I visited the navigation-software firm today. They want a low mobile robot base on four mecanum wheels, which drives straight or sideways and turns on the spot. It will show their software at trade fairs and go out on loan to integrators' courses. They need ten a year.

What they asked for:
- It travels complete in a flight case, 650 x 650 x 270 mm inside. Two handlers lift it: 25 kg at most.
- It carries 10 kg in a tote with a 300 x 300 mm base, on a top no higher than 200 mm.
- At least 0.7 m/s, and 4 hours on a charge.
- Dry halls with hard floors. Stand floors are badly laid: one wheel may stand 10 mm off the plane of the other three, and all four must still carry. Ramps go up to 5 degrees. Keep 20 mm free under the body.
- A stop button on the outside. Visitors will hit it hard, so allow 200 N. The laden vehicle must halt within 0.3 m and never restart by itself.
- Orders come by wireless, and no aerial may stick out.
- For air freight the battery comes out with hand tools, the vehicle standing on its wheels.

They supply two units:
- Laser scanner: a 106 x 106 mm base 50 mm high, 117 mm tall overall, with four M5 threads underneath on 44 x 80 mm. Its 20 mm beam sweeps full circle, 87 mm above the base. Nothing of the vehicle's body may stand in it.
- Computer: 140 x 100 x 34 mm plus ears and plugs, 12 V, 18 W.

The maker is a small sheet-metal and machining shop. It has no hardened production tooling, only simple moulds, and one fitter builds each vehicle.

## Design

**What the wheels have to carry and push**

I plan on 21 kg empty, so 31 kg or 304 N laden. Empty, each wheel carries about 51.5 N. With the whole payload over one axle, its wheels carry 51.5 + 49 = 100.5 N each, so I size everything at 100 N a wheel.

A 5 degree ramp asks 304 x sin 5 = 26 N, and a start at 1 m/s² another 31 N. Rollers also waste force in sideways travel, which I can't calculate well, so I want more than double.

**Wheel size and the room under the axle**

A 152 mm wheel puts the axle 76 mm up. The beam that holds the motors reaches 32 mm below the axle. On a 100 mm wheel that beam would end 18 mm above the floor, under the 20 mm asked, before any floor sheet. With 152 mm the chassis floor lies at 32 mm and the cover's rim at 26 mm.

The nose reaches 175 mm ahead of the front axle. At the foot of a 5 degree ramp it needs 175 x tan 5 = 15 mm of those 26.

**Fifteen rollers between two bent plates**

Each wheel has fifteen rollers at 45 degrees, 19 mm across and 47 mm long. A roller spans about 26 degrees of the rim against a pitch of 24, so the next one lands before the last one leaves.

A wheel body milled from solid would need thirty angled seats. I use two laser-cut plates of 2 mm aluminium instead, each with fifteen tabs bent by 45 degrees, on an acetal spacer. An M3 screw through each hollow roller axle draws both tabs against the axle's ends. The axle's length alone then sets the roller's 0.4 mm of end play, and the axle braces the tabs.

The treads are rubber, cured on aluminium cores in a simple two-part mould. Six hundred a year suits that.

**Keeping four wheels on a bad floor**

Mecanum steering needs load on every wheel. A rigid frame on a 10 mm error lifts one. Four sprung wheels would cope, but the scanner's plane would then tilt with the load. I let the whole rear axle rock on one lengthwise pin, 12 mm thick in two oil-soaked bronze bushes.

Ten millimetres over the 500 mm track is 1.1 degrees. Rubber buffers stop the beam at 2 degrees, which is 17 mm.

Both axles use the same folded beam. The front one is screwed between its cross members.

**The drive in line with the wheel**

A right-angle drive would make the vehicle narrower, but the case allows 650 mm. Motor, gearbox, coupling and wheel shaft therefore lie in one line. The motor backs stand 13 mm from the middle, which leaves 17 mm between opposite plugs.

The bought gearmotor gives 2.7 N m rated, and 4.3 N m at the drivers' current limit. Four at rated torque push 4 x 2.7 / 0.076 = 142 N, against the 57 N above. At 100 rpm the vehicle runs 0.8 m/s.

The wheel could sit straight on the gearbox's 8 mm shaft. At 40 mm of overhang, 100 N and the 57 N of side thrust at the rim bend that shaft with 8.3 N m, which is 165 MPa reversed at every turn. I give the wheel its own 12 mm shaft in two 6001 bearings. In bending its worst section, at the keyway, then sees about 60 MPa. The outer bearing takes (100 x 60 + 57 x 76) / 17 = 608 N upright and 57 x 60 / 17 = 201 N from traction, together 640 N, against a static rating above 2 kN. The jaw coupling is rated for 5 N m.

**A scanner sunk into the nose**

On a load deck at 166 mm the scanner would reach 283 mm, too tall for the case. Screwed to the electronics deck at 121 mm, ahead of the front axle, it ends at 238 mm. Its square base ends at 171 mm, so the cover steps up to 183 mm there. The beam's lower edge passes at 198 mm, above the highest cover fixing at 186 mm.

**A cover that hides the radio and bears the tote**

A folded metal cover would screen the router. I choose ABS, vacuum-formed in a simple tool, with 1 degree of draft. Its wall averages 4 mm and thins toward the corners, so it is faced to 2 mm where it is clamped.

The cover carries no wire. Four posts with rubber pads stand under the middle of the roof and lead the payload into the deck.

The stop button sits on a folded bracket behind a window, screwed to the deck. A 200 N blow bends its heel with 8.3 N m, about 70 MPa.

**Stopping and staying stopped**

The stop button opens two contacts, each holding its own relay. Either relay cuts the drive supply and puts a 2.2 ohm resistor across every motor. The moving energy is only 0.5 x 31 x 0.8² = 9.9 J, little for four 25 W resistors. A reset button at the tail must be pressed before the drives come back.

Spring-applied brakes would also hold on a ramp, but they lengthen motors that already almost meet. I left them out, and that must change before release: each drive needs one that closes when the drive supply drops, and the wheels must move outward to make room for it. Still to be worked out are the brake's torque and length, its feed from the drive supply, and the beams, deck notches and cover slots for drives that stand further out.

**Battery and leads**

The pack is 106 x 300 x 75 mm, 25.6 V and 15 Ah, or 384 Wh. It lies across the floor between the axles. Lifted out upward, it would need the electronics deck removed. Sideways it passes between the left wheels, which stand 140 mm apart, through a hatch with four screws. The opening leaves 3 mm on each side, too little for fingers, so a loop on the pack's end pulls it out.

Motor leads rise through an edged hand hole over each axle and bow away from the boards, so that the rear axle can rock. The battery leads go round the deck's edge and come away with the pack.

**What the shop makes, and how**

All chassis sheet is laser-cut 2 or 3 mm aluminium; the folded pieces are bent at a radius of their own thickness. Frame screws are M5 in 6 mm holes, to take up the scatter of the bends. The bearing blocks are milled, with both bearing seats and the motor register cut in one set-up. Shafts, posts and collars are turned. Gearmotors, bearings, couplings, switches and battery are bought.

**Building and servicing it**

The fitter builds the drives into the beams, joins the beams to their cross members and sets both axles in the tray. The loaded deck, boards, wheels, battery and cover follow.

For service, four screws free the cover. Notches in the deck reach the screws of each drive, and a finger and thumb reach the motor plugs through the hand holes.

**Check against the brief**

The model doesn't have three changes yet: the brakes, with the wheels moved outward for them, the obstacle sensors, and a grip mat or edge stops on the roof.

- Case: met as drawn, 581 x 566 x 238 mm over the wheel bolts; to be checked with the brakes, for whose length it leaves (650 - 566) / 2 = 42 mm a side.
- Mass: met on paper, about 21 kg, which leaves 4 kg for the brakes and the obstacle sensors.
- Top: met, 166 mm. The 300 mm tote fits clear of the rear collars, which stand 3 mm proud.
- Payload of 10 kg: to be tested, for the endurance of the wheel tabs and for the bare ABS roof when the load's centre lies outside the four posts. A halt in 0.15 m asks 0.8² / (2 x 0.15) = 2.1 m/s² of the tote, and where friction doesn't give that, only the step toward the nose would stop it sliding. The roof still needs a grip mat or edge stops.
- Speed: met, 0.8 m/s at the motors' loaded speed.
- Sideways and on the spot: met in the rollers' layout; the force lost sideways is to be measured, on a ramp too.
- Four hours: met on paper, to be tested. 384 Wh at an estimated mean of 70 W gives 5.5 hours, and four brakes held open at a reduced current, about 2 W each, leave 384 / 78 = 4.9. A 12 Ah pack, with 307 Wh, would then miss at 3.9.
- Uneven floor: met, 17 mm against 10.
- Ramp and clearance: met for driving, with 26 mm under the rim. The resistors don't hold at rest, so a stopped vehicle creeps on a ramp and must be parked on the level.
- Halt within 0.3 m: to be tested on the level, where I estimate 0.15 m; missed on a ramp, where the vehicle creeps on.
- No self-restart: to be tested on the finished boards. This is not a certified safety circuit.
- Blow of 200 N: met in the bracket, about 70 MPa against a yield of at least 130; the bought button is to be tested.
- Wireless: met in layout, range to be tested.
- Battery removal: met, after the cover comes off.
- Scanner view: met with an empty deck, missed with a tote taller than about 30 mm. That hides the rear, so a loaded vehicle could back into someone's legs. Before release it needs obstacle sensors that stop it, fixed to the chassis and looking out through the cover to the rear and, past the wheels, to both sides. Their type, number and places, and their line into the stop circuit, have still to be worked out.
- Computer: met for place and supply, 12 V x 2 A = 24 W against its 18 W and the router's 2 W. Its cooling isn't shown: it has no fan and sits under the cover, so its temperature must be measured at full load, and the cover vented if it runs too hot.

Three more weak spots are mine. The wheel tabs clear the floor by only about 2.5 mm. Laden and at rated torque, their roots carry an estimated 96 MPa against a fatigue limit near 117, so they need an endurance test. But that limit is for smooth sheet, without bend or slit, and the torque can peak at 4.3 N m. Before release the root must be worked out with both, and the plates made thicker if it falls short. And a dead vehicle does not roll freely, because its motors stay braked.

design.py (build123d, millimetres) builds the pieces and their assembly, and ends with product, the parts list, where each made piece names the folder of its shop programs. Its other words: bodies: what moves as one, the first standing still; joins: how the copies of a body hold; joints: a tree, each at 0 in the pose drawn; stops: copies that meet at the end of a range; rolls: how it runs on the floor; cables: drawn only; order: each copy with the way it comes from, and how far; show: about six seconds of the product at work; along: threaded on before the wire is fixed; carries: the load of its use; yearly: how many are made in a year; spec: the ratings, loads, sizes and flows of such a product; drives: what moves each axis; tools: tool points with their payload. Part 1 of 3:

FILE: design.py
"""Four-wheel mecanum guided vehicle. The nose points to -x, the left side to -y."""

import functools
import math

from build123d import *


# ---- Running gear
WHEELBASE = 292
WHEEL_R = 76
WHEEL_FACE = 276  # from the middle of the vehicle to the outer wheel plate
WHEEL_W = 52
WHEEL_MID = WHEEL_FACE - WHEEL_W / 2
AXLE_X = WHEELBASE / 2
CORNERS = [  # name, x, side, hand of the rollers, angle at which the wheel stands
    ("front left", -AXLE_X, -1, 1, 1),
    ("front right", -AXLE_X, 1, -1, 0),
    ("rear left", AXLE_X, -1, -1, 14),
    ("rear right", AXLE_X, 1, 1, 0),
]

# ---- Mecanum wheel
ROLLERS = 15
ROLLER_ANGLE = 45
ROLLER_D = 19
ROLLER_L = 47
ROLLER_CIRCLE = WHEEL_R - ROLLER_D / 2
ROLLER_CROWN = 143  # radius of the barrel, which makes the wheel's outline round
ROLLER_EDGE = 1
CORE_D = 12
CORE_BORE = 7  # seat of a 5 x 7 flanged bush
BUSH_FLANGE_D, BUSH_FLANGE_T, BUSH_L = 11, 1, 5
BUSH_BORE = 5.04  # E10 once pressed in, for an axle of drawn h9 bar
ROLLER_PLAY = 0.4  # set by the axle's length alone
TAB_FACE = (ROLLER_L + ROLLER_PLAY) / 2 + BUSH_FLANGE_T  # from the roller's middle to a tab
THIN, THICK = 2, 3  # the two sheet gauges; each is bent at a radius of its thickness
ROLLER_AXLE_D, ROLLER_AXLE_BORE = 5, 3.2  # hollow, clamped between its two tabs by an M3 screw
ROLLER_AXLE_EDGE = 0.15
ROLLER_SCREW_L = 60
TAB_HOLE = 3.2
TAB_R = 4.5
TAB_ROOT = 55.5
TAB_SLIT = 3  # with the tabs braced by the axle, its root bears 96 MPa, laden and at rated torque
TAB_RELIEF = 0.5
TOOTH_TIP = ROLLER_CIRCLE + TAB_R
TOOTH_BACK = 5
TOOTH_ROUND = 1.5
PLATE_IN = WHEEL_W / 2 - THIN
TAB_START = (TAB_FACE - THIN) / math.sin(math.radians(ROLLER_ANGLE)) - (PLATE_IN - THIN)  # where the bend leaves the plate
TAB_REACH = (PLATE_IN - THIN - TAB_START) * math.sin(math.radians(ROLLER_ANGLE))  # from the bend to the axle hole
WHEEL_BOLTS = 6
WHEEL_BOLT_PCD = 47.5
WHEEL_BOLT_PHASE = 30
WHEEL_HOLE_PCD, WHEEL_HOLE_D = 95, 4
SPACER_D = 60
SPACER_BORE = 22
SPACER_NOSE_D = 28
SPACER_NOSE_PLAY = 0.2
SPACER_NOSE_L = 1.8
CLEAR = {3: 3.4, 4: 4.5, 5: 5.5, 6: 6.6}  # ISO 273 clearance holes
TAP_DRILL = {4: 3.3, 5: 4.2, 6: 5}
PITCH = {3: 0.5, 4: 0.7, 5: 0.8, 6: 1}

# ---- Shell
WALL = 4  # the mean of the formed wall, which thins to about 2.3 at the collars; it is drawn even
DRAFT = 1  # to leave the forming tool
SKIRT_Z = 26
DECK_TOP = 166
NOSE_TOP = 183
HALF_W = 212
NOSE_X, NOSE_HALF = -321, 102
SHOULDER_X = -262
STEP_X, STEP_SLOPE = -172, 60
STEP_BROW_R, STEP_FOOT_R = 14, 5
HIP_X = 234
TAIL_X, TAIL_HALF = 260, 108
FACET_Z = 147
FRONT_RUN, CORNER_RUN = 17, 32  # how far the facets lean in, up to the nose's top
SIDE_R, FACET_R = 13, 8
SCANNER_X = -234
SCANNER_HOLE = 96
POST_X, POST_Y = (-190, 194), 167
SHELL_HOLE = 12
WINDOW_AT = (62, 27)  # along the left facet and up it
WINDOW_L, WINDOW_H, WINDOW_R = 66, 31, 1.6
AXLE_SLOT_W = 78  # behind the wheels, with room for the shell to move off the stop button
SHELL_OFF = [[-9, -5, 9], [0, 0, 16], [6, 5, 10], [0, 0, 185]]  # out over the stop button, up past it, back round the scanner, and away
SERVICE_W, SERVICE_TOP, SERVICE_R = 80, 80, 10  # notch in the tail for the charge plug and the reset button
COLLAR_D, COLLAR_T = 21, 3
COLLAR_SLEEVE_D = 10
COLLAR_SINK = 13.6  # for ISO 10642 M6
SEAT_D, SEAT_T = 24, 2  # under each collar the wall is faced from inside to one thickness, whatever the forming left
PAD_D, PAD_T, PAD_SQUEEZE = 20, 10, 1.8  # 45 Shore A: 18 % and 90 N; 11 to 24 % and 50 to 130 N on sheet that is 0.8 off
COLLAR_SLEEVE_L = SEAT_T + PAD_T - PAD_SQUEEZE
LOAD_PAD_T = 8  # under the full wall of the roof

# ---- Switch panel: it stands on the chassis behind the window, so that the shell carries no blow and no wire
PANEL_L, PANEL_UP, PANEL_DOWN = 80, 17.5, 23  # its face, from the middle of the window
PANEL_GAP = 2
PANEL_SLOPE = math.degrees(math.atan2(NOSE_TOP - FACET_Z, CORNER_RUN))
PANEL_FOOT_L = 65  # reaches to where the line of a blow meets the deck
PANEL_BOLTS = [(end * 28, inward) for inward in (20, 50) for end in (-1, 1)]
BUTTON_PITCH = 36
SWITCH_HOLE, STOP_HOLE, LAMP_HOLE = 20, 16.2, 6.2
SWITCH_KEY_W, SWITCH_KEY_H = 2.2, 0.9  # notch that keeps the switch from turning
STOP_KEY_W, STOP_KEY_H = 1.7, 1.7  # notch that holds the stop button against its twist release
LAMP_DROP = 8

# ---- Laser scanner, 106 x 106 x 117
SCANNER_W, SCANNER_H = 106, 117
SCANNER_BASE_H = 50
SCANNER_NECK_D, SCANNER_NECK_H = 70, 60
SCANNER_WINDOW_D = (68, 63)
SCANNER_CAP_W, SCANNER_CAP_H = 78, 14
SCANNER_BOLTS = (44, 80)
SCANNER_PLUG_Y, SCANNER_PLUG_Z, SCANNER_PLUG_L = 32, 20, 40  # M12 plugs

# ---- Wheel drive: places along the axle count from the middle of the vehicle
MOTOR_FACE = 144
MOTOR_D, GEARBOX_L, MOTOR_L, ENCODER_L = 42, 50, 67, 14
MOTOR_SHAFT_D, MOTOR_SHAFT_L, MOTOR_FLAT, MOTOR_FLAT_L = 8, 22, 7, 16
MOTOR_BOSS_D, MOTOR_BOSS_H, MOTOR_PCD = 25, 2.5, 32
MOTOR_PLUG_OFFSET, MOTOR_PLUG_L = 8.4, 4.5
FLANGE_W, FLANGE_T, FLANGE_R = 48, 6, 5
FLANGE_BORE, FLANGE_BOLTS = 21, 38
FLANGE_PILOT_D, FLANGE_PILOT_L = MOTOR_BOSS_D + 0.1, MOTOR_BOSS_H + 0.3
FLANGE_CBORE_D, FLANGE_CBORE_L = 7.6, 4.4
REGISTER_D, REGISTER_H, REGISTER_PLAY = 44, 2, 0.04  # centres the flange in the block
REGISTER_DEPTH = REGISTER_H + 0.4
BLOCK_FACE = MOTOR_FACE + FLANGE_T
BLOCK_W, BLOCK_L = 50, 50
BLOCK_NOSE_D, BLOCK_NOSE_L = 38, 14
BLOCK_BORE = 24  # the shoulder that the outer bearing stops on
BLOCK_ROOM_D, BLOCK_ROOM_L = 30, 32  # round the coupling; the bearings pass through it
BLOCK_BOLT_X, BLOCK_BOLT_AT = 17, (170, 192)
BLOCK_TAP, FLANGE_TAP = (12, 15), (10, 13)  # depth of thread and of hole
COUPLING_D, COUPLING_HUB, COUPLING_GAP = 25, 10, 10
COUPLING_AT = BLOCK_FACE + REGISTER_H + 1
COUPLING_L = 2 * COUPLING_HUB + COUPLING_GAP
CLAMP_X, CLAMP_SEAT, CLAMP_SLIT = 8.3, 3.5, 1  # the screw across each hub's slit
KEY_HOLES = [(-CLAMP_X, COUPLING_AT + COUPLING_HUB / 2), (CLAMP_X, COUPLING_AT + COUPLING_L - COUPLING_HUB / 2)]
KEY_HOLE_D, KEY_HOLE_L = 6, 17  # through beam and block: turning the wheel brings each clamp screw under its hole
BEARING_BORE, BEARING_D, BEARING_W = 12, 28, 8  # 6001-2RS
BEARING_AT = (186, 203)
CLIP_GROOVE_D, CLIP_GROOVE_W, CLIP_T = 29.4, 1.3, 1.2  # DIN 472, 28 mm
CLIP_AT = BEARING_AT[0] - 0.2 - CLIP_GROOVE_W
HUB_T, HUB_NOSE_L, HUB_NOSE_PLAY = 6, 14, 0.1
HUB_AT = WHEEL_FACE - WHEEL_W - HUB_T
HUB_END = HUB_AT + HUB_T + HUB_NOSE_L
RING_D, RING_BORE = 16, 12.1
RING_AT = BEARING_AT[1] + BEARING_W
SHAFT_START, SHAFT_END = 171, HUB_END - 0.5
SHAFT_STUB_D, SHAFT_STUB_END = MOTOR_SHAFT_D - 0.02, BEARING_AT[0] - 0.5
SHAFT_SEAT_D, SHAFT_HUB_D, SHAFT_COLLAR_D = BEARING_BORE + 0.01, BEARING_BORE - 0.02, 16  # m5 under the bearings
SHAFT_FLAT_L = 13
SHAFT_TAP = (13, 16)
KEY_W, KEY_L, KEY_SHAFT_DEPTH, KEY_HUB_DEPTH = 4, 16, 2.5, 1.8  # DIN 6885 A 4 x 4 x 16
KEY_AT = HUB_AT + 9
RETAINER_D, RETAINER_T = 20, 5

# ---- Chassis
FLOOR_Z = 32
FLOOR_TOP = FLOOR_Z + THICK
FRAME_H = 83
DECK_Z = FLOOR_TOP + FRAME_H
DECK_FACE = DECK_Z + THICK
CLINCH = {3: (4.2, 6.3, 1.5), 4: (5.4, 7.9, 2), 5: (6.4, 8.7, 2)}  # shank, body and height of the clinch nuts
STANDOFF_D, STANDOFF_L = 4.2, 10
SHEET_CORNER = 4
BEAM_L, BEAM_HALF, BEAM_DROP = 400, 33, 32
BEAM_TOP = BLOCK_W / 2 + THICK
BEAM_WINDOW, BEAM_WINDOW_R = (2 * BEAM_HALF - 4 * THICK, 60), 10  # the whole flat of its top under the hand hole; laden, the webs bear 10 MPa there
BEAM_BOLT_Y, BEAM_BOLT_Z = 125, (-20, 12)  # from the axle
PIVOT_Z = 58
PIVOT_D, PIVOT_PLAY, PIVOT_SPIGOT_D = 12, 0.04, 8
PIVOT_TAP = (12, 15)
PIVOT_BUSH_D, PIVOT_BUSH_L, PIVOT_FLANGE_D, PIVOT_FLANGE_T = 18, 8, 24, 3
ROCKER_GAP = PIVOT_FLANGE_T + 0.3
ROCKER_SWING = 2  # degrees each way
BUFFER_D, BUFFER_H, BUFFER_Y = 15, 10, 110
MEMBER_L, MEMBER_W = 296, 22
MEMBER_BOLT_X, MEMBER_BOLT_Y = 13, 135
FRAME_HOLE = 6  # for M5, with room for the bends' scatter
MEMBERS = [(x + way * (BEAM_HALF + gap), way) for x, gap in ((-AXLE_X, 0), (AXLE_X, ROCKER_GAP)) for way in (-1, 1)]  # web, way of the flanges
FRAME_BOLTS = [(x + way * MEMBER_BOLT_X, side * MEMBER_BOLT_Y) for x, way in MEMBERS for side in (-1, 1)]
TRAY_X, TRAY_HALF = (-204, 208), 149
TRAY_WALL_X, TRAY_LIP = 104, 180
TRAY_TAIL_X, TRAY_TAIL_HALF, TRAY_TAIL_TOP = 244, 40, 76
LIP_BOLTS = [(end * 92, side * 170) for end in (-1, 1) for side in (-1, 1)]
SERVICE_Z, CHARGE_Y, RESET_Y = 58, -15, 18  # charge socket and reset button
TAIL_HOLES = [(CHARGE_Y, 16.2), (RESET_Y, 12.2)]
DECK_X, DECK_HALF = (-204, 208), 180
DECK_NOSE_X, DECK_NOSE_HALF, DECK_CORNER = -290, 58, 8
HAND_HOLE, HAND_HOLE_R = (56, 60), 12  # in the deck over each axle: finger and thumb reach both motor plugs
HAND_HOLES = [(-AXLE_X, 0), (AXLE_X, 0)]
EDGING_T, EDGING_LIP = 1, 3  # grommet strip round each hand hole
ACCESS_W, ACCESS_Y = 46, 153  # notch in the deck over each drive, for its block and clamp screws
WING_HALF, WING_SET = PANEL_L / 2 + 6, 4  # the deck's wing under the switch panel
POST_D, POST_TAP = 20, (14, 18)  # in the shorter post the two holes meet
LOAD_POSTS = [(end * 70, side * 58) for end in (-1, 1) for side in (-1, 1)]  # bear the payload under the middle of the shell

# ---- Battery: with the shell off, it slides out between the left wheels
BATTERY = (106, 300, 75)
BATTERY_Y, BATTERY_LEAD_Z = -THICK / 2, 95  # midway between the hatch and the far wall
PULL_LOOP, PULL_LOOP_Z = (20, 30, 2), 65  # folded flat on the pack's end, under its leads
FOAM, FOAM_T, FOAM_X = (20, 56), 5, 28  # squeezed to 3.5 at each end of the pack
HATCH, HATCH_OPENING = (148, 72), 112  # the opening leaves 3 mm on each side of the pack, which comes out by its loop
HATCH_Z = FLOOR_Z + 43
HATCH_BOLTS = [(end * 64, rise * 24) for end in (-1, 1) for rise in (-1, 1)]
HATCH_NOTCH = 26  # for the leads, open at the top
STRAP_W, STRAP_FOOT, STRAP_PLAY = 160, 24, 1
STRAP_TOP = BATTERY[2] + STRAP_PLAY + THIN  # above the floor
STRAP_LEG = BATTERY[0] / 2 + STRAP_PLAY + THIN
STRAP_BOLTS = [(end * (STRAP_LEG + 13), side * 60) for end in (-1, 1) for side in (-1, 1)]

# ---- Electrics on the deck
BOARD_T, BOARD_R, BOARD_HOLE, BOARD_INSET = 1.6, 3, 3.2, 5
BOARD_Z = DECK_Z + STANDOFF_L
DRIVER_BOARD, DRIVER_X = (80, 90), 70
BRIDGE_AT, HEAT_PAD = 8, (20, 24, 8)  # the pad leads the bridge's heat into the deck, squeezed to 7
POWER_BOARD, POWER_AT = (180, 90), (0, -119)  # between the deck's screws
BOARD_SPAN = 150  # a longer board has two more standoffs
PLUGS = {  # width, length on the board, height, length of the mated plug; the brake connector stands upright
    "XT60": (15.5, 16, 8.2, 12), "XT30": (10, 13, 5.2, 9), "2-way": (6.7, 10, 7.4, 10), "4-way": (9.7, 10, 7.4, 10),
    "6-way": (12.7, 10, 7.4, 10), "8-way": (15.7, 10, 7.4, 10), "Brake": (9.7, 4.4, 9.9, 7.7)}
PLUG_HOLES = {  # pins or pegs: back from the edge, to each side, diameter
    "XT60": (16.4, 3.6, 2.7), "XT30": (13.2, 2.5, 1.9), **dict.fromkeys(("2-way", "4-way", "6-way"), (4.7, 0, 3)), "8-way": (4.7, 2.35, 3), "Brake": (2, 4.5, 1.3)}
DRIVER_PLUGS = {  # kind, edge (the way it faces, degrees), place along the edge, and for an upright one its distance from the middle
    "J1": ("XT30", 0, 0), "J2": ("6-way", 180, 12), "J3": ("6-way", 180, -12), "J4": ("8-way", 0, 24), "J5": ("8-way", 0, -24),
    "J9": ("Brake", 90, 10, 19.2), "J10": ("Brake", 270, -10, 19.2)}
POWER_PLUGS = {
    "J1": ("XT60", 0, 0), "J2": ("6-way", 0, -28), "J3": ("XT30", 90, -25), "J4": ("XT30", 90, -43), "J5": ("2-way", 90, 22),
    "J6": ("2-way", 180, -25), "J7": ("4-way", 180, -2), "J8": ("4-way", 90, -11), "J9": ("6-way", 180, 28)}
RESISTOR, RESISTOR_BODY_D, RESISTOR_FOOT = (27, 27.4, 14), 13.6, (9, 2)
RESISTOR_PITCH, RESISTOR_HOLE, RESISTOR_LUGS = (18.3, 19.8), 3.2, 49
RESISTOR_X, RESISTOR_Y = 156, (-56, -87)  # for the left and the right motor
COMPUTER, COMPUTER_AT, COMPUTER_EAR_Y = (140, 100, 34), (0, 120), 25
COMPUTER_PORT_PITCH, COMPUTER_POWER_X, COMPUTER_CAN_X = 18, -30, -8
ROUTER, ROUTER_AT = (44, 50, 24), (172, 78)
IMU, IMU_AT = (28, 36, 24), (-AXLE_X, 122)
EAR, EAR_T, PORT_Z, PORT = 14, 2, 17, (16, 12, 9)  # mounting ears and plugs of the bought boxes
TIE_BASE, TIE_Z, TIE_BORE = 19, 8, 6.4  # cable tie on its adhesive mount
LEAD_TWIST = -90  # from plug to tie, so that the lamp's leads cross under the power switch's

UP = (Align.CENTER, Align.CENTER, Align.MIN)
DOWN = (Align.CENTER, Align.CENTER, Align.MAX)


def tan(degrees):
    return math.tan(math.radians(degrees))


def polar(radius, degrees):
    return radius * math.cos(math.radians(degrees)), radius * math.sin(math.radians(degrees))


def turned(point, degrees):
    return tuple(Vector(*point).rotate(Axis.Z, degrees))[:2]


def both_sides(half):
    """A closed outline from its +y half."""
    return [*half, *[(x, -y) for x, y in reversed(half)]]


def revolved(points):
    """A turned body from its (radius, z) outline."""
    with BuildPart() as body:
        with BuildSketch(Plane.XZ):
            with BuildLine():
                Polyline(*points, close=True)
            make_face()
        revolve(axis=Axis.Z)
    return body.part


# ================================================================ Shell

def skirt_plane(start, end):
    """The drafted wall from start to end; x runs along the rim, z points out."""
    along = (Vector(*end) - Vector(*start)).normalized()
    return Plane((*start, SKIRT_Z), x_dir=along, z_dir=along.cross(Vector(0, 0, 1)) + Vector(0, 0, tan(DRAFT)))


def facet_plane(start, end, run):
    """The sloping face over the skirt line from start to end; x runs along its lower edge, z points out."""
    along = (Vector(*end) - Vector(*start)).normalized()
    out = along.cross(Vector(0, 0, 1))
    foot = Vector(*start, FACET_Z) - out * (FACET_Z - SKIRT_Z) * tan(DRAFT)
    return Plane(foot, x_dir=along, z_dir=out * (NOSE_TOP - FACET_Z) + Vector(0, 0, run))


LEFT_FACET = facet_plane((NOSE_X, -NOSE_HALF), (SHOULDER_X, -HALF_W), CORNER_RUN)
FRONT_FACET = facet_plane((NOSE_X, NOSE_HALF), (NOSE_X, -NOSE_HALF), FRONT_RUN)
RIGHT_FACET = facet_plane((SHOULDER_X, HALF_W), (NOSE_X, NOSE_HALF), CORNER_RUN)
SKIRT_LINE = both_sides([(NOSE_X, NOSE_HALF), (SHOULDER_X, HALF_W), (HIP_X, HALF_W), (TAIL_X, TAIL_HALF)])[::-1]
WINDOW = LEFT_FACET.location * Pos(*WINDOW_AT)
POSTS = [(x, side * POST_Y) for x in POST_X for side in (-1, 1)]
SHELL_TOPS = [Pos(x, y, NOSE_TOP if x < 0 else DECK_TOP) for x, y in POSTS]


def side_view(inset, bottom):
    """The raised nose, the step and the deck."""
    shift = inset * tan(STEP_SLOPE / 2)
    brow = (STEP_X - shift, NOSE_TOP - inset)
    foot = (STEP_X - shift + (NOSE_TOP - DECK_TOP) / tan(STEP_SLOPE), DECK_TOP - inset)
    with BuildSketch() as view:
        Polygon((2 * NOSE_X, bottom), (2 * TAIL_X, bottom), (2 * TAIL_X, foot[1]), foot, brow, (2 * NOSE_X, brow[1]), align=None)
        fillet(view.vertices().sort_by_distance(brow)[0], STEP_BROW_R - inset)
        fillet(view.vertices().sort_by_distance(foot)[0], STEP_FOOT_R + inset)
    return view.sketch


def creases(body, bottom):
    """Its sharp edges, without the rim."""
    def sharp(edge):
        first, second = [f.normal_at(edge @ 0.5) for f in body.faces() if any(edge.is_same(e) for e in f.edges())]
        return first.get_angle(second) > 1
    return [e for e in body.edges() if e.center().Z > bottom + 1 and sharp(e)]


@functools.cache
def shell_form(inset, bottom):
    """The shell's shape as a solid, inset from its outer skin."""
    with BuildPart() as form:
        extrude(Plane.XZ * side_view(inset, bottom), amount=WHEEL_FACE, both=True)
        for start, end in zip(SKIRT_LINE, SKIRT_LINE[1:] + SKIRT_LINE[:1]):
            split(bisect_by=skirt_plane(start, end).offset(-inset), keep=Keep.BOTTOM)
        for facet in (FRONT_FACET, LEFT_FACET, RIGHT_FACET):
            split(bisect_by=facet.offset(-inset), keep=Keep.BOTTOM)
        edges = creases(form.part, bottom)
        flanks = [e for e in edges if min(abs(v.Y) for v in e.vertices()) > HALF_W - SIDE_R]
        eaves = [e for e in flanks if min(v.Z for v in e.vertices()) > DECK_TOP - SIDE_R]
        shoulders = [e for e in flanks if e.center().X < 0 and e.center().Z < FACET_Z - SIDE_R]
        tail = [e for e in edges if e.center().X > POST_X[1]]
        fillet(eaves + shoulders + tail, SIDE_R - inset)
        fillet(creases(form.part, bottom), FACET_R - inset)
    return form.part


def make_shell():
    with BuildPart() as shell:
        add(shell_form(0, SKIRT_Z))
        add(shell_form(WALL, SKIRT_Z - WALL), mode=Mode.SUBTRACT)
        with BuildSketch(Plane.XY.offset(FACET_Z)):
            with Locations((SCANNER_X, 0)):
                Circle(SCANNER_HOLE / 2)
            with Locations(*POSTS):
                Circle(SHELL_HOLE / 2)
        extrude(amount=NOSE_TOP, mode=Mode.SUBTRACT)
        with Locations(*[top * Pos(0, 0, -SEAT_T) for top in SHELL_TOPS]):
            Cylinder(SEAT_D / 2, WALL, align=DOWN, mode=Mode.SUBTRACT)
        with BuildSketch(Plane(WINDOW)):
            RectangleRounded(WINDOW_L, WINDOW_H, WINDOW_R)
        extrude(amount=2 * WALL, both=True, mode=Mode.SUBTRACT)
        with BuildSketch(Plane.XZ):  # open below, so that the shell lifts off over the axles
            with Locations((-AXLE_X, 0), (AXLE_X, 0)):
                SlotCenterToCenter(2 * WHEEL_R, AXLE_SLOT_W, rotation=90)
        extrude(amount=WHEEL_FACE, both=True, mode=Mode.SUBTRACT)
        with BuildSketch(Plane.YZ.offset(HIP_X)):
            RectangleRounded(SERVICE_W, 2 * SERVICE_TOP, SERVICE_R)
        extrude(amount=SERVICE_W, mode=Mode.SUBTRACT)
    return shell.part


def make_shell_collar():
    """The sleeve seats on the post, and the pad presses the shell's faced seat up against the rim."""
    hole, edge = CLEAR[6] / 2, 0.5
    with BuildPart() as collar:
        add(revolved([(hole, -COLLAR_SLEEVE_L), (COLLAR_SLEEVE_D / 2 - edge / 2, -COLLAR_SLEEVE_L), (COLLAR_SLEEVE_D / 2, edge / 2 - COLLAR_SLEEVE_L),
                      (COLLAR_SLEEVE_D / 2, 0), (COLLAR_D / 2, 0), (COLLAR_D / 2, COLLAR_T - edge), (COLLAR_D / 2 - edge, COLLAR_T),
                      (COLLAR_SINK / 2, COLLAR_T), (hole, COLLAR_T - COLLAR_SINK / 2 + hole)]))
    return collar.part


def make_shell_pad():
    with BuildPart() as pad:
        Cylinder(PAD_D / 2, PAD_T, align=UP)
        Hole(COLLAR_SLEEVE_D / 2 + 0.25)
    return pad.part


def make_load_pad():
    with BuildPart() as pad:
        Cylinder(PAD_D / 2, LOAD_PAD_T, align=UP)
    return pad.part


PANEL_HOLES = [(-BUTTON_PITCH / 2, 0, SWITCH_HOLE), (BUTTON_PITCH / 2, 0, STOP_HOLE), (0, -LAMP_DROP, LAMP_HOLE)]
PANEL = WINDOW * Pos(0, 0, -WALL - PANEL_GAP)
PANEL_KNEE = (PANEL * Pos(0, -PANEL_DOWN)).position
PANEL_RISE = PANEL_KNEE.Z - DECK_FACE
PANEL_FOOT = Plane((PANEL_KNEE.X, PANEL_KNEE.Y, DECK_FACE), x_dir=LEFT_FACET.x_dir, z_dir=(0, 0, 1)).location


def panel_openings():
    with BuildSketch() as openings:
        for x, y, d in PANEL_HOLES:
            with Locations((x, y)):
                Circle(d / 2)
        for (x, y, d), width, depth in zip(PANEL_HOLES, (SWITCH_KEY_W, STOP_KEY_W), (SWITCH_KEY_H, STOP_KEY_H)):
            with Locations((x, y)):
                Rectangle(width, d / 2 + depth, align=(Align.CENTER, Align.MAX))
    return openings.sketch


def make_switch_panel():
    """Foot, upright and sloping face; origin at the heel, with y inward."""
    run, rise = polar(PANEL_DOWN + PANEL_UP, PANEL_SLOPE)
    top, face = (run, PANEL_RISE + rise), Location((0, 0, PANEL_RISE), (PANEL_SLOPE, 0, 0)) * Pos(0, PANEL_DOWN)
    with BuildPart() as panel:
        extrude(Plane.YZ * folded([top, (0, PANEL_RISE), (0, 0), (PANEL_FOOT_L, 0)], THICK), amount=PANEL_L / 2, both=True)
        fillet(sheet_corners(panel.part, THICK, *[(end * PANEL_L / 2, *corner) for end in (-1, 1) for corner in (top, (PANEL_FOOT_L, 0))]), SHEET_CORNER)
        extrude(face * panel_openings(), amount=-THICK, mode=Mode.SUBTRACT)
        with Locations(*PANEL_BOLTS):
            Cylinder(CLINCH[5][0] / 2, THICK, align=UP, mode=Mode.SUBTRACT)
    return panel.part


# ================================================================ Mecanum wheel (axis z, origin in the wheel's middle)

def tab_outline(start):
    """One tab from the end of its bend on, which lies at y = start."""
    eye, inward = Vector(ROLLER_CIRCLE, start + TAB_REACH), ROLLER_CIRCLE - TAB_ROOT
    flank = math.degrees(math.atan2(TAB_REACH, inward) + math.asin(TAB_R / math.hypot(TAB_REACH, inward)))
    with BuildSketch() as tab:
        with BuildLine():
            tip = CenterArc(eye, TAB_R, 0, 90 + flank)
            Polyline(tip @ 1, (TAB_ROOT, start), (TOOTH_TIP, start), tip @ 0)
        make_face()
        with Locations(eye):
            Circle(TAB_HOLE / 2, mode=Mode.SUBTRACT)
    return tab.sketch


def star_outline():
    """The flat part of a wheel plate: fifteen teeth, each ending at the bend of its tab."""
    pitch, slit_end, heel = 360 / ROLLERS, TAB_START - TAB_RELIEF, TAB_ROOT - TAB_SLIT
    with BuildSketch() as star:
        with BuildLine():
            for k in range(ROLLERS):
                at = lambda x, y, more=0: turned((x, y), (k + more) * pitch)
                Polyline(at(TOOTH_TIP, TOOTH_BACK), at(TOOTH_TIP, TAB_START), at(TAB_ROOT, TAB_START), at(TAB_ROOT, slit_end))
                ThreePointArc(at(TAB_ROOT, slit_end), at(TAB_ROOT - TAB_SLIT / 2, slit_end - TAB_SLIT / 2), at(heel, slit_end))
                Polyline(at(heel, slit_end), at(heel, TAB_START + THICK), at(TOOTH_TIP, TOOTH_BACK, 1))
        make_face()
        fillet([v for v in star.vertices() if abs(math.hypot(v.X, v.Y) - math.hypot(TOOTH_TIP, TOOTH_BACK)) < 0.01], TOOTH_ROUND)
        Circle((SPACER_NOSE_D + SPACER_NOSE_PLAY) / 2, mode=Mode.SUBTRACT)
        with PolarLocations(WHEEL_BOLT_PCD / 2, WHEEL_BOLTS, WHEEL_BOLT_PHASE):
            Circle(CLEAR[5] / 2, mode=Mode.SUBTRACT)
        with PolarLocations(WHEEL_HOLE_PCD / 2, WHEEL_BOLTS):
            Circle(WHEEL_HOLE_D / 2, mode=Mode.SUBTRACT)
    return star.sketch


@functools.cache
def make_right_hand_plate():
    bend = Axis((0, TAB_START, PLATE_IN - THIN), (-1, 0, 0))
    with BuildPart() as tab:
        with BuildSketch(Plane.XZ.offset(-TAB_START)):
            with Locations((TAB_ROOT, PLATE_IN)):
                Rectangle(TOOTH_TIP - TAB_ROOT, THIN, align=Align.MIN)
        revolve(axis=bend, revolution_arc=ROLLER_ANGLE)
        leaf = (Pos(0, 0, PLATE_IN) * tab_outline(TAB_START)).rotate(bend, ROLLER_ANGLE)
        extrude(leaf, amount=THIN, dir=(0, *polar(1, ROLLER_ANGLE)))
    with BuildPart() as plate:
        extrude(Pos(0, 0, PLATE_IN) * star_outline(), amount=THIN, dir=(0, 0, 1))
        with PolarLocations(0, ROLLERS):
            add(tab.part)
    return plate.part


def make_left_hand_plate():
    with BuildPart() as plate:
        mirror(make_right_hand_plate(), about=Plane.XZ)
    return plate.part


def make_wheel_spacer():
    with BuildPart() as spacer:
        Cylinder(SPACER_D / 2, 2 * PLATE_IN)
        chamfer(spacer.edges().filter_by(GeomType.CIRCLE), 0.5)
        Cylinder(SPACER_NOSE_D / 2, 2 * (PLATE_IN + SPACER_NOSE_L))
        Hole(SPACER_BORE / 2)
        ends = spacer.edges().group_by(Axis.Z)
        chamfer(ends[0] + ends[-1], 0.5)
        with PolarLocations(WHEEL_BOLT_PCD / 2, WHEEL_BOLTS, WHEEL_BOLT_PHASE):
            Hole(CLEAR[5] / 2)
    return spacer.part


def make_roller_tread():
    end = ROLLER_D / 2 - ROLLER_CROWN + math.sqrt(ROLLER_CROWN**2 - (ROLLER_L / 2) ** 2)
    with BuildPart() as tread:
        with BuildSketch(Plane.XZ) as section:
            with BuildLine():
                ThreePointArc((end, -ROLLER_L / 2), (ROLLER_D / 2, 0), (end, ROLLER_L / 2))
                Polyline((end, ROLLER_L / 2), (CORE_D / 2, ROLLER_L / 2), (CORE_D / 2, -ROLLER_L / 2), (end, -ROLLER_L / 2))
            make_face()
            fillet(section.vertices().group_by(Axis.X)[-1], ROLLER_EDGE)
        revolve(axis=Axis.Z)
    return tread.part


def make_roller_core():
    with BuildPart() as core:
        Cylinder(CORE_D / 2, ROLLER_L)
        Hole(CORE_BORE / 2)
        chamfer(core.edges().filter_by(GeomType.CIRCLE).group_by(SortBy.RADIUS)[0], 0.3)
    return core.part


def make_roller_axle():
    """The screw draws both tabs against its ends: it braces them, clocks the two plates and keeps the roller free."""
    with BuildPart() as axle:
        Cylinder(ROLLER_AXLE_D / 2, 2 * TAB_FACE)
        chamfer(axle.edges().filter_by(GeomType.CIRCLE), ROLLER_AXLE_EDGE)
        Hole(ROLLER_AXLE_BORE / 2)
    return axle.part


# ================================================================ Scanner (bought; origin in the middle of its underside)

SCANNER_WINDOW_TOP = SCANNER_H - SCANNER_CAP_H


def cushion(width):
    """A square with bowed sides and round corners."""
    corner, side = 0.42 * width, width / 2
    with BuildSketch() as outline:
        with BuildLine():
            for k in range(4):
                ThreePointArc(*[turned(p, 90 * k) for p in ((corner, -corner), (side, 0), (corner, corner))])
        make_face()
        fillet(outline.vertices(), 0.17 * width)
    return outline.sketch


def make_scanner_base():
    with BuildPart() as base:
        with BuildSketch():
            RectangleRounded(SCANNER_W, SCANNER_W, 14)
        extrude(amount=SCANNER_BASE_H)
        fillet(base.edges().group_by(Axis.Z)[-1], 5)
        Cylinder(SCANNER_NECK_D / 2, SCANNER_NECK_H, align=UP)
        with Locations((0, 0, SCANNER_NECK_H)):
            Hole(5.1, 20)
        with BuildSketch(Plane.YZ.offset(SCANNER_W / 2)):  # supply and Ethernet plugs
            with Locations((-SCANNER_PLUG_Y, SCANNER_PLUG_Z), (SCANNER_PLUG_Y, SCANNER_PLUG_Z)):
                Circle(7.5)
        extrude(amount=SCANNER_PLUG_L)
        with GridLocations(*SCANNER_BOLTS, 2, 2):
            Cylinder(2.5, 10, align=UP, mode=Mode.SUBTRACT)
    return base.part


def make_scanner_window():
    low, high = (d / 2 for d in SCANNER_WINDOW_D)
    return revolved([(low - 2, SCANNER_NECK_H), (low, SCANNER_NECK_H), (high, SCANNER_WINDOW_TOP), (high - 2, SCANNER_WINDOW_TOP)])


def make_scanner_cap():
    dome = 130
    with BuildPart() as cap:
        extrude(Pos(0, 0, SCANNER_WINDOW_TOP) * cushion(SCANNER_CAP_W), amount=SCANNER_CAP_H, dir=(0, 0, 1))
        with Locations(Location((0, 0, SCANNER_H - dome), (0, 90, 0))):
            Sphere(dome, mode=Mode.INTERSECT)
        fillet(cap.faces().filter_by(GeomType.SPHERE).edges(), 3.5)
        fillet(cap.edges().group_by(Axis.Z)[0], 1.5)
    return cap.part


def make_scanner_head():
    """The measuring head, which spins inside the window."""
    with BuildPart() as head:
        with Locations((0, 0, SCANNER_NECK_H - 20)):
            Cylinder(5, 22, align=UP)
        with Locations((0, 0, SCANNER_NECK_H + 2)):
            Cylinder(26, SCANNER_WINDOW_TOP - SCANNER_NECK_H - 4, align=UP)
        with BuildSketch(Plane.YZ.offset(-26)):
            with Locations((0, SCANNER_WINDOW_TOP - 16)):
                Circle(10)
        extrude(amount=6, mode=Mode.SUBTRACT)
    return head.part


# ================================================================ Wheel drive (axis z; y is up)

def blind_hole(d, depths):
    """The room of a tapped hole from z = 0 down: thread, plain core hole, drill point."""
    thread, hole = depths
    core = TAP_DRILL[d] / 2
    return revolved([(0, 0), (d / 2, 0), (d / 2, -thread), (core, -thread), (core, -hole), (0, -hole - core * tan(20))])


def make_wheel_hub():
    with BuildPart() as hub:
        Cylinder(SPACER_D / 2, HUB_T, align=UP)
        chamfer(hub.edges().filter_by(GeomType.CIRCLE), 0.5)
        Cylinder((SPACER_BORE - HUB_NOSE_PLAY) / 2, HUB_T + HUB_NOSE_L, align=UP)
        Hole(BEARING_BORE / 2)
        chamfer(hub.edges().group_by(Axis.Z)[-1] + [hub.edges().group_by(Axis.Z)[0].sort_by(SortBy.RADIUS)[0]], 0.5)
        Box(BEARING_BORE / 2 + KEY_HUB_DEPTH, KEY_W, HUB_T + HUB_NOSE_L, align=(Align.MIN, Align.CENTER, Align.MIN), mode=Mode.SUBTRACT)
        with PolarLocations(WHEEL_BOLT_PCD / 2, WHEEL_BOLTS, WHEEL_BOLT_PHASE):
            Hole(CLEAR[5] / 2)
    return hub.part


def make_hub_ring():
    with BuildPart() as ring:
        Cylinder(RING_D / 2, HUB_AT - RING_AT, align=UP)
        Hole(RING_BORE / 2)
        chamfer(ring.edges().filter_by(GeomType.CIRCLE), 0.3)
    return ring.part


def make_hub_retainer():
    """Draws hub and ring against the outer bearing; thick enough to bridge the hub's bore."""
    with BuildPart() as retainer:
        Cylinder(RETAINER_D / 2, RETAINER_T, align=UP)
        chamfer(retainer.edges().filter_by(GeomType.CIRCLE), 0.3)
        Hole(CLEAR[4] / 2)
    return retainer.part


def shaft_outline(stock=0.0):
    """Radius and z of the wheel shaft from its inner end; stock is left on the seats that are ground."""
    stub, seat, collar, hub, lead = SHAFT_STUB_D / 2 + stock, SHAFT_SEAT_D / 2 + stock, SHAFT_COLLAR_D / 2, SHAFT_HUB_D / 2 + stock, 0.5
    points = [(stub - lead, SHAFT_START), (stub, SHAFT_START + lead), (stub, SHAFT_STUB_END), (seat - lead, SHAFT_STUB_END), (seat, SHAFT_STUB_END + lead),
              (seat, BEARING_AT[0] + BEARING_W), (collar, BEARING_AT[0] + BEARING_W), (collar, BEARING_AT[1]), (seat, BEARING_AT[1]),
              (seat, RING_AT), (hub, RING_AT + lead), (hub, SHAFT_END - lead), (hub - lead, SHAFT_END)]
    return [(r, z - SHAFT_START) for r, z in points]


def make_wheel_shaft():
    length = SHAFT_END - SHAFT_START
    with BuildPart() as shaft:
        add(revolved([(0, 0), *shaft_outline(), (0, length)]))
        with Locations((MOTOR_FLAT - MOTOR_SHAFT_D / 2, 0, 0)):  # flat for the coupling's D bore
            Box(MOTOR_SHAFT_D, MOTOR_SHAFT_D, SHAFT_FLAT_L, align=(Align.MIN, Align.CENTER, Align.MIN), mode=Mode.SUBTRACT)
        with BuildSketch(Plane.YZ.offset(BEARING_BORE / 2 - KEY_SHAFT_DEPTH)):
            with Locations((0, KEY_AT - SHAFT_START)):
                SlotOverall(KEY_L, KEY_W, rotation=90)
        extrude(amount=KEY_W, mode=Mode.SUBTRACT)
        with Locations((0, 0, length)):
            add(blind_hole(4, SHAFT_TAP), mode=Mode.SUBTRACT)
    return shaft.part


BLOCK_BOLTS = [(side * BLOCK_BOLT_X, at) for at in BLOCK_BOLT_AT for side in (-1, 1)]
FLANGE_CORNERS = [(i * FLANGE_BOLTS / 2, j * FLANGE_BOLTS / 2) for i in (-1, 1) for j in (-1, 1)]
MOTOR_HOLES = [polar(MOTOR_PCD / 2, 45 + 90 * k) for k in range(4)]


def make_bearing_block():
    top, shoulder, lead = BLOCK_L + BLOCK_NOSE_L, RING_AT - BLOCK_FACE, 0.5
    groove, seat = CLIP_AT - BLOCK_FACE, BEARING_D / 2
    with BuildPart() as block:
        Box(BLOCK_W, BLOCK_W, BLOCK_L, align=UP)
        Cylinder(BLOCK_NOSE_D / 2, top, align=UP)
        chamfer(block.edges().group_by(Axis.Z)[-1], lead)
        add(revolved([(0, 0), (REGISTER_D / 2 + lead, 0), (REGISTER_D / 2, lead), (REGISTER_D / 2, REGISTER_DEPTH), (BLOCK_ROOM_D / 2, REGISTER_DEPTH),
                      (BLOCK_ROOM_D / 2, BLOCK_ROOM_L), (seat + lead, BLOCK_ROOM_L), (seat, BLOCK_ROOM_L + lead),
                      (seat, groove), (CLIP_GROOVE_D / 2, groove), (CLIP_GROOVE_D / 2, groove + CLIP_GROOVE_W), (seat, groove + CLIP_GROOVE_W),
                      (seat, shoulder), (BLOCK_BORE / 2, shoulder), (BLOCK_BORE / 2, top - lead), (BLOCK_BORE / 2 + lead, top), (0, top)]), mode=Mode.SUBTRACT)
        with BuildSketch(Plane.XZ.offset(-BLOCK_W / 2)):
            with Locations(*[(x, at - BLOCK_FACE) for x, at in KEY_HOLES]):
                Circle(KEY_HOLE_D / 2)
        extrude(amount=KEY_HOLE_L, mode=Mode.SUBTRACT)
        with Locations(*[Location((x, BLOCK_W / 2, at - BLOCK_FACE), (-90, 0, 0)) for x, at in BLOCK_BOLTS]):
            add(blind_hole(5, BLOCK_TAP), mode=Mode.SUBTRACT)
        with Locations(*[Location((x, y, 0), (180, 0, 0)) for x, y in FLANGE_CORNERS]):
            add(blind_hole(4, FLANGE_TAP), mode=Mode.SUBTRACT)
    return block.part


def make_motor_flange():
    with BuildPart() as flange:
        with BuildSketch():
            RectangleRounded(FLANGE_W, FLANGE_W, FLANGE_R)
        extrude(amount=FLANGE_T)
        Cylinder((REGISTER_D - REGISTER_PLAY) / 2, FLANGE_T + REGISTER_H, align=UP)
        chamfer(flange.edges().group_by(Axis.Z)[-1], 0.4)
        Hole(FLANGE_BORE / 2)
        Cylinder(FLANGE_PILOT_D / 2, FLANGE_PILOT_L, align=UP, mode=Mode.SUBTRACT)
        chamfer(flange.faces().sort_by(Axis.Z)[0].inner_wires().edges(), 0.3)
        with Locations(*[(x, y, FLANGE_T + REGISTER_H) for x, y in MOTOR_HOLES]):
            CounterBoreHole(CLEAR[4] / 2, FLANGE_CBORE_D / 2, FLANGE_CBORE_L)
        with Locations(*FLANGE_CORNERS):
            Hole(CLEAR[4] / 2)
    return flange.part


# ================================================================ Chassis

def folded(points, t):
    """The section of a bent sheet: points follow one face, the metal lies to their left."""
    ways = [(Vector(*b) - Vector(*a)).normalized() for a, b in zip(points, points[1:])]
    lefts = [Vector(-w.Y, w.X) * t for w in ways]
    other = [Vector(*p) + step for p, step in zip(points, [lefts[0], *[(a + b) / (1 + a.dot(b) / t**2) for a, b in zip(lefts, lefts[1:])], lefts[-1]])]
    with BuildSketch() as section:
        Polygon(*points, *reversed(other), align=None)
        for k, (a, b) in enumerate(zip(ways, ways[1:]), 1):
            outer, inner = (points[k], other[k]) if a.cross(b).Z > 0 else (other[k], points[k])
            fillet(section.vertices().sort_by_distance(inner)[0], t)
            fillet(section.vertices().sort_by_distance(outer)[0], 2 * t)
    return section.sketch


def sheet_corners(part, t, *near):
    """The short edges, across the sheet, at the given corners."""
    short = ShapeList(e for e in part.edges().filter_by(GeomType.LINE) if abs(e.length - t) < 1e-4)
    return [min(short, key=lambda e: (e.center() - Vector(*p)).length) for p in near]


SIGNS = [(i, j) for i in (-1, 1) for j in (-1, 1)]
BEAM_SECTION = [(BEAM_HALF, -BEAM_DROP), (BEAM_HALF, BEAM_TOP), (-BEAM_HALF, BEAM_TOP), (-BEAM_HALF, -BEAM_DROP)]
BEAM_BOLTS = [(side * BEAM_BOLT_Y, z) for side in (-1, 1) for z in BEAM_BOLT_Z]
BEAM_KEY_HOLES = [(-side * x, side * at) for side in (-1, 1) for x, at in KEY_HOLES]


def make_axle_beam():
    """Origin on the axle. The front one is bolted between its cross members, the rear one rocks on the pin."""
    with BuildPart() as beam:
        extrude(Plane.XZ * folded(BEAM_SECTION, THICK), amount=BEAM_L / 2, both=True)
        fillet(sheet_corners(beam.part, THICK, *[(i * BEAM_HALF, j * BEAM_L / 2, -BEAM_DROP) for i, j in SIGNS]), SHEET_CORNER)
        with BuildSketch():
            with Locations(*[(x, side * at) for x, at in BLOCK_BOLTS for side in (-1, 1)]):
                Circle(CLEAR[5] / 2)
            with Locations(*BEAM_KEY_HOLES):
                Circle(KEY_HOLE_D / 2)
            RectangleRounded(*BEAM_WINDOW, BEAM_WINDOW_R)
        extrude(amount=BEAM_TOP, mode=Mode.SUBTRACT)
        with BuildSketch(Plane.YZ):
            with Locations((0, PIVOT_Z - WHEEL_R)):
                Circle(PIVOT_BUSH_D / 2)
            with Locations(*BEAM_BOLTS):
                Circle(CLINCH[5][0] / 2)
        extrude(amount=BEAM_HALF, both=True, mode=Mode.SUBTRACT)
    return beam.part


MEMBER_SECTION = [(MEMBER_W, FRAME_H), (0, FRAME_H), (0, 0), (MEMBER_W, 0)]
MEMBER_WEB_HOLES = [(0, PIVOT_Z - FLOOR_TOP, PIVOT_SPIGOT_D + 0.2), *[(y, WHEEL_R + z - FLOOR_TOP, FRAME_HOLE) for y, z in BEAM_BOLTS]]


def make_cross_member():
    with BuildPart() as member:
        extrude(Plane.XZ * folded(MEMBER_SECTION, THIN), amount=MEMBER_L / 2, both=True)
        fillet(sheet_corners(member.part, THIN, *[(MEMBER_W, j * MEMBER_L / 2, (i > 0) * FRAME_H) for i, j in SIGNS]), SHEET_CORNER)
        with BuildSketch():
            with Locations((MEMBER_BOLT_X, -MEMBER_BOLT_Y), (MEMBER_BOLT_X, MEMBER_BOLT_Y)):
                Circle(CLINCH[5][0] / 2)
        extrude(amount=FRAME_H, mode=Mode.SUBTRACT)
        with BuildSketch(Plane.YZ):
            for y, z, d in MEMBER_WEB_HOLES:
                with Locations((y, z)):
                    Circle(d / 2)
        extrude(amount=THIN, mode=Mode.SUBTRACT)
    return member.part


PIVOT_HALF = BEAM_HALF + ROCKER_GAP
PIVOT_SPIGOT_L = THIN - 0.4


def make_rocker_pin():
    with BuildPart() as pin:
        Cylinder((PIVOT_D - PIVOT_PLAY) / 2, 2 * PIVOT_HALF)
        chamfer(pin.edges().filter_by(GeomType.CIRCLE), 0.3)
        Cylinder(PIVOT_SPIGOT_D / 2, 2 * (PIVOT_HALF + PIVOT_SPIGOT_L))
        ends = pin.edges().group_by(Axis.Z)
        chamfer(ends[0] + ends[-1], 0.3)
        with Locations(*[Rot(turn, 0, 0) * Pos(0, 0, PIVOT_HALF + PIVOT_SPIGOT_L) for turn in (0, 180)]):
            add(blind_hole(5, PIVOT_TAP), mode=Mode.SUBTRACT)
    return pin.part


TRAY_WALL = TRAY_HALF + 2 * THICK
TRAY_SIDE = [(0, FLOOR_Z), (TRAY_WALL, FLOOR_Z), (TRAY_WALL, DECK_Z - THICK), (TRAY_LIP, DECK_Z - THICK)]
TRAY_TAIL = [(0, FLOOR_Z), (TRAY_TAIL_X, FLOOR_Z), (TRAY_TAIL_X, TRAY_TAIL_TOP)]
HATCH_PLACE = Location((0, -TRAY_WALL, HATCH_Z), (90, 0, 0))


def floor_outline():
    with BuildSketch() as floor:
        Polygon(*both_sides([(TRAY_X[0], TRAY_HALF), (TRAY_X[1], TRAY_HALF), (TRAY_X[1], TRAY_TAIL_HALF + 20), (TRAY_X[1] + 20, TRAY_TAIL_HALF),
                             (TRAY_TAIL_X - 2 * THICK, TRAY_TAIL_HALF)])[::-1], align=None)
        fillet([v for v in floor.vertices() if abs(v.Y) > TRAY_HALF - 1], SHEET_CORNER)
        with Locations(*FRAME_BOLTS, *STRAP_BOLTS):
            Circle(FRAME_HOLE / 2, mode=Mode.SUBTRACT)
    return floor.sketch

def make_chassis_tray():
    with BuildPart() as walls:
        extrude(Plane.YZ * folded(TRAY_SIDE, THICK), amount=TRAY_WALL_X, both=True)
        split(bisect_by=Plane.XZ.offset(-TRAY_HALF), keep=Keep.BOTTOM)
        fillet(sheet_corners(walls.part, THICK, (-TRAY_WALL_X, TRAY_LIP, DECK_Z), (TRAY_WALL_X, TRAY_LIP, DECK_Z)), SHEET_CORNER)
        mirror(about=Plane.XZ)
        Box(HATCH_OPENING, TRAY_LIP, DECK_Z, align=(Align.CENTER, Align.MAX, Align.MIN), mode=Mode.SUBTRACT)
        fillet(sheet_corners(walls.part, THICK, *[(end * HATCH_OPENING / 2, -TRAY_LIP, DECK_Z) for end in (-1, 1)]), SHEET_CORNER)
        with BuildSketch(Plane(HATCH_PLACE)):
            with Locations(*HATCH_BOLTS):
                Circle(CLINCH[5][0] / 2)
        extrude(amount=-THICK, mode=Mode.SUBTRACT)
        with Locations(*LIP_BOLTS):
            Cylinder(CLINCH[5][0] / 2, DECK_Z, align=UP, mode=Mode.SUBTRACT)
    with BuildPart() as tail:
        extrude(Plane.XZ * folded(TRAY_TAIL, THICK), amount=TRAY_TAIL_HALF, both=True)
        split(bisect_by=Plane.YZ.offset(TRAY_TAIL_X - 2 * THICK))
        fillet(sheet_corners(tail.part, THICK, *[(TRAY_TAIL_X, side * TRAY_TAIL_HALF, TRAY_TAIL_TOP) for side in (-1, 1)]), SHEET_CORNER)
        with BuildSketch(Plane.YZ):
            for y, d in TAIL_HOLES:
                with Locations((y, SERVICE_Z)):
                    Circle(d / 2)
        extrude(amount=TRAY_TAIL_X, mode=Mode.SUBTRACT)
    with BuildPart() as tray:
        extrude(Pos(0, 0, FLOOR_Z) * floor_outline(), amount=THICK, dir=(0, 0, 1))
        add([walls.part, tail.part])
    return tray.part


def board_holes(size):
    middle = [(0, -1), (0, 1)] if size[0] > BOARD_SPAN else []
    return [(i * (size[0] / 2 - BOARD_INSET), j * (size[1] / 2 - BOARD_INSET)) for i, j in SIGNS + middle]


def ear_holes(size, across=(0,)):
    return [(end * (size[0] + EAR) / 2, y) for end in (-1, 1) for y in across]


def placed(place, points):
    return [tuple((place * Pos(*p)).position)[:2] for p in points]


DRIVERS = [Pos(-DRIVER_X, 0, BOARD_Z), Pos(DRIVER_X, 0, BOARD_Z) * Rot(0, 0, 180)]
POWER = Pos(*POWER_AT, BOARD_Z)
COMPUTER_PLACE, ROUTER_PLACE = Pos(*COMPUTER_AT, DECK_FACE), Pos(*ROUTER_AT, DECK_FACE) * Rot(0, 0, 90)
IMU_PLACE = Pos(*IMU_AT, DECK_FACE) * Rot(0, 0, -90)
SCANNER = Pos(SCANNER_X, 0, DECK_FACE)
COMPUTER_EARS = ear_holes(COMPUTER, (-COMPUTER_EAR_Y, COMPUTER_EAR_Y))
STANDOFFS = [p for place, size in ((DRIVERS[0], DRIVER_BOARD), (DRIVERS[1], DRIVER_BOARD), (POWER, POWER_BOARD)) for p in placed(place, board_holes(size))]
BOX_BOLTS = placed(COMPUTER_PLACE, COMPUTER_EARS) + placed(ROUTER_PLACE, ear_holes(ROUTER)) + placed(IMU_PLACE, ear_holes(IMU))
RESISTORS = [Pos(end * RESISTOR_X, y, DECK_FACE) for end in (-1, 1) for y in RESISTOR_Y]
RESISTOR_HOLES = [(end * RESISTOR_PITCH[0] / 2, -end * RESISTOR_PITCH[1] / 2) for end in (-1, 1)]
RESISTOR_BOLTS = [p for place in RESISTORS for p in placed(place, RESISTOR_HOLES)]
SCANNER_HOLES = [(SCANNER_X + i * SCANNER_BOLTS[0] / 2, j * SCANNER_BOLTS[1] / 2) for i, j in SIGNS]
BUFFERS = [(AXLE_X, -BUFFER_Y), (AXLE_X, BUFFER_Y)]
POST_FEET = [*POSTS, *LOAD_POSTS]
PANEL_SPOTS = placed(PANEL_FOOT, PANEL_BOLTS)


def deck_outline():
    nose = [(DECK_X[0], DECK_HALF), (DECK_X[0], DECK_NOSE_HALF + 20), (DECK_X[0] - 20, DECK_NOSE_HALF), (DECK_NOSE_X, DECK_NOSE_HALF), (DECK_NOSE_X, -DECK_NOSE_HALF)]
    wing = placed(PANEL_FOOT, [(-WING_HALF, WING_SET), (WING_HALF, WING_SET)])
    with BuildSketch() as deck:
        Polygon(*nose, *wing, (DECK_X[0], -DECK_HALF), (DECK_X[1], -DECK_HALF), (DECK_X[1], DECK_HALF), align=None)
        fillet(deck.vertices(), DECK_CORNER)
        with GridLocations(WHEELBASE, 2 * DECK_HALF, 2, 2):
            RectangleRounded(ACCESS_W, 2 * (DECK_HALF - ACCESS_Y), SHEET_CORNER, mode=Mode.SUBTRACT)
        with Locations(*HAND_HOLES):
            RectangleRounded(*HAND_HOLE, HAND_HOLE_R, mode=Mode.SUBTRACT)
        for d, spots in ((FRAME_HOLE, FRAME_BOLTS + LIP_BOLTS + PANEL_SPOTS), (CLEAR[6], POST_FEET), (CLEAR[5], SCANNER_HOLES), (CLEAR[4], BUFFERS),
                         (CLINCH[4][0], BOX_BOLTS), (CLINCH[3][0], RESISTOR_BOLTS), (STANDOFF_D, STANDOFFS)):
            with Locations(*spots):
                Circle(d / 2, mode=Mode.SUBTRACT)
    return deck.sketch


def make_electronics_deck():
    with BuildPart() as deck:
        extrude(deck_outline(), amount=THICK, dir=(0, 0, 1))
    return deck.part


def post_length(top):
    return top - COLLAR_SLEEVE_L - DECK_FACE


def shell_post(length):
    with BuildPart() as post:
        Cylinder(POST_D / 2, length, align=UP)
        chamfer(post.edges().filter_by(GeomType.CIRCLE), 0.5)
        with Locations(Pos(0, 0, length), Rot(180, 0, 0)):
            add(blind_hole(6, POST_TAP), mode=Mode.SUBTRACT)
    return post.part


def make_nose_post():
    return shell_post(post_length(NOSE_TOP))


def make_deck_post():
    return shell_post(post_length(DECK_TOP))


STRAP_SECTION = [(STRAP_LEG + STRAP_FOOT, THIN), (STRAP_LEG, THIN), (STRAP_LEG, STRAP_TOP), (-STRAP_LEG, STRAP_TOP), (-STRAP_LEG, THIN), (-STRAP_LEG - STRAP_FOOT, THIN)]


def make_battery_strap():
    """A tunnel on the floor, in which the pack slides."""
    with BuildPart() as strap:
        extrude(Plane.XZ * folded(STRAP_SECTION, THIN), amount=STRAP_W / 2, both=True)
        fillet(sheet_corners(strap.part, THIN, *[(i * (STRAP_LEG + STRAP_FOOT), j * STRAP_W / 2, 0) for i, j in SIGNS]), SHEET_CORNER)
        with Locations(*STRAP_BOLTS):
            Cylinder(CLINCH[5][0] / 2, THIN, align=UP, mode=Mode.SUBTRACT)
    return strap.part


def hatch_outline():
    with BuildSketch() as hatch:
        Rectangle(*HATCH)
        with Locations((0, BATTERY_LEAD_Z - HATCH_Z + HATCH_NOTCH / 2)):
            SlotCenterToCenter(HATCH_NOTCH, HATCH_NOTCH, rotation=90, mode=Mode.SUBTRACT)
        fillet([v for v in hatch.vertices() if abs(v.Y) > HATCH[1] / 2 - 1], SHEET_CORNER)
        with Locations(*HATCH_BOLTS):
            Circle(FRAME_HOLE / 2, mode=Mode.SUBTRACT)
    return hatch.sketch


def make_battery_hatch():
    """Closes the left wall again, and presses the pack between the pads."""
    with BuildPart() as hatch:
        extrude(hatch_outline(), amount=THICK, dir=(0, 0, 1))
    return hatch.part


def make_battery_pad():
    with BuildPart() as pad:
        with BuildSketch():
            RectangleRounded(*FOAM, SHEET_CORNER)
        extrude(amount=FOAM_T)
    return pad.part


def bare_board(size, plugs):
    with BuildPart() as board:
        with BuildSketch():
            RectangleRounded(*size, BOARD_R)
            with Locations(*board_holes(size)):
                Circle(BOARD_HOLE / 2, mode=Mode.SUBTRACT)
            for plug in plugs.values():
                behind, aside, d = PLUG_HOLES[plug[0]]
                with Locations(*placed(plug_place(size, plug), {(-behind, -aside), (-behind, aside)})):
                    Circle(d / 2, mode=Mode.SUBTRACT)
        extrude(amount=BOARD_T)
    return board.part


def make_driver_board():
    return bare_board(DRIVER_BOARD, DRIVER_PLUGS)


def make_power_board():
    return bare_board(POWER_BOARD, POWER_PLUGS)


def plug_place(size, plug):
    """At the board's edge or under an upright plug, on the board's top, with x pointing out."""
    _, edge, along, *inboard = plug
    return Rot(0, 0, edge) * Pos(inboard[0] if inboard else size[edge % 180 == 90] / 2, along, BOARD_T)


# ================================================================ Bought units

def make_gearbox():
    with BuildPart() as box:
        Cylinder(MOTOR_D / 2, GEARBOX_L, align=DOWN)
        chamfer(box.edges().filter_by(GeomType.CIRCLE), 0.4)
        Cylinder(MOTOR_BOSS_D / 2, MOTOR_BOSS_H, align=UP)
        with Locations(*MOTOR_HOLES):
            Cylinder(2, 8, align=DOWN, mode=Mode.SUBTRACT)
        Cylinder(MOTOR_SHAFT_D / 2 + 0.1, 16, mode=Mode.SUBTRACT)
    return box.part


MOTOR_BACK = GEARBOX_L + MOTOR_L + ENCODER_L


def make_motor():
    with BuildPart() as motor:
        with Locations((0, 0, -GEARBOX_L)):
            Cylinder(MOTOR_D / 2 - 0.1, MOTOR_L, align=DOWN)
        fillet(motor.edges().group_by(Axis.Z)[0], 1.2)
        with Locations((0, 0, -GEARBOX_L - MOTOR_L)):
            Cylinder(0.45 * MOTOR_D, ENCODER_L, align=DOWN)  # encoder under its cap
        with Locations((MOTOR_PLUG_OFFSET, 0, -MOTOR_BACK)):
            Box(5, 15, MOTOR_PLUG_L, align=DOWN)  # six-way plug
    return motor.part


def make_motor_shaft():
    with BuildPart() as shaft:
        with Locations((0, 0, MOTOR_SHAFT_L)):
            Cylinder(MOTOR_SHAFT_D / 2, MOTOR_SHAFT_L + 8, align=DOWN)
        chamfer(shaft.edges().group_by(Axis.Z)[-1], 0.4)
        with Locations((MOTOR_FLAT, 0, MOTOR_SHAFT_L)):
            Box(MOTOR_SHAFT_D, MOTOR_SHAFT_D, MOTOR_FLAT_L, align=DOWN, mode=Mode.SUBTRACT)
    return shaft.part


CLAMP = Location((-CLAMP_X, CLAMP_SEAT, COUPLING_HUB / 2), (-90, 0, 0))


def claws(count, start, inner):
    """Sectors of 45 degrees, out to the coupling's rim."""
    with BuildSketch() as sectors:
        with PolarLocations(0, count, start):
            Polygon((0, 0), polar(COUPLING_D, -22.5), polar(COUPLING_D, 22.5), align=None)
        Circle(COUPLING_D / 2, mode=Mode.INTERSECT)
        Circle(inner, mode=Mode.SUBTRACT)
    return sectors.sketch
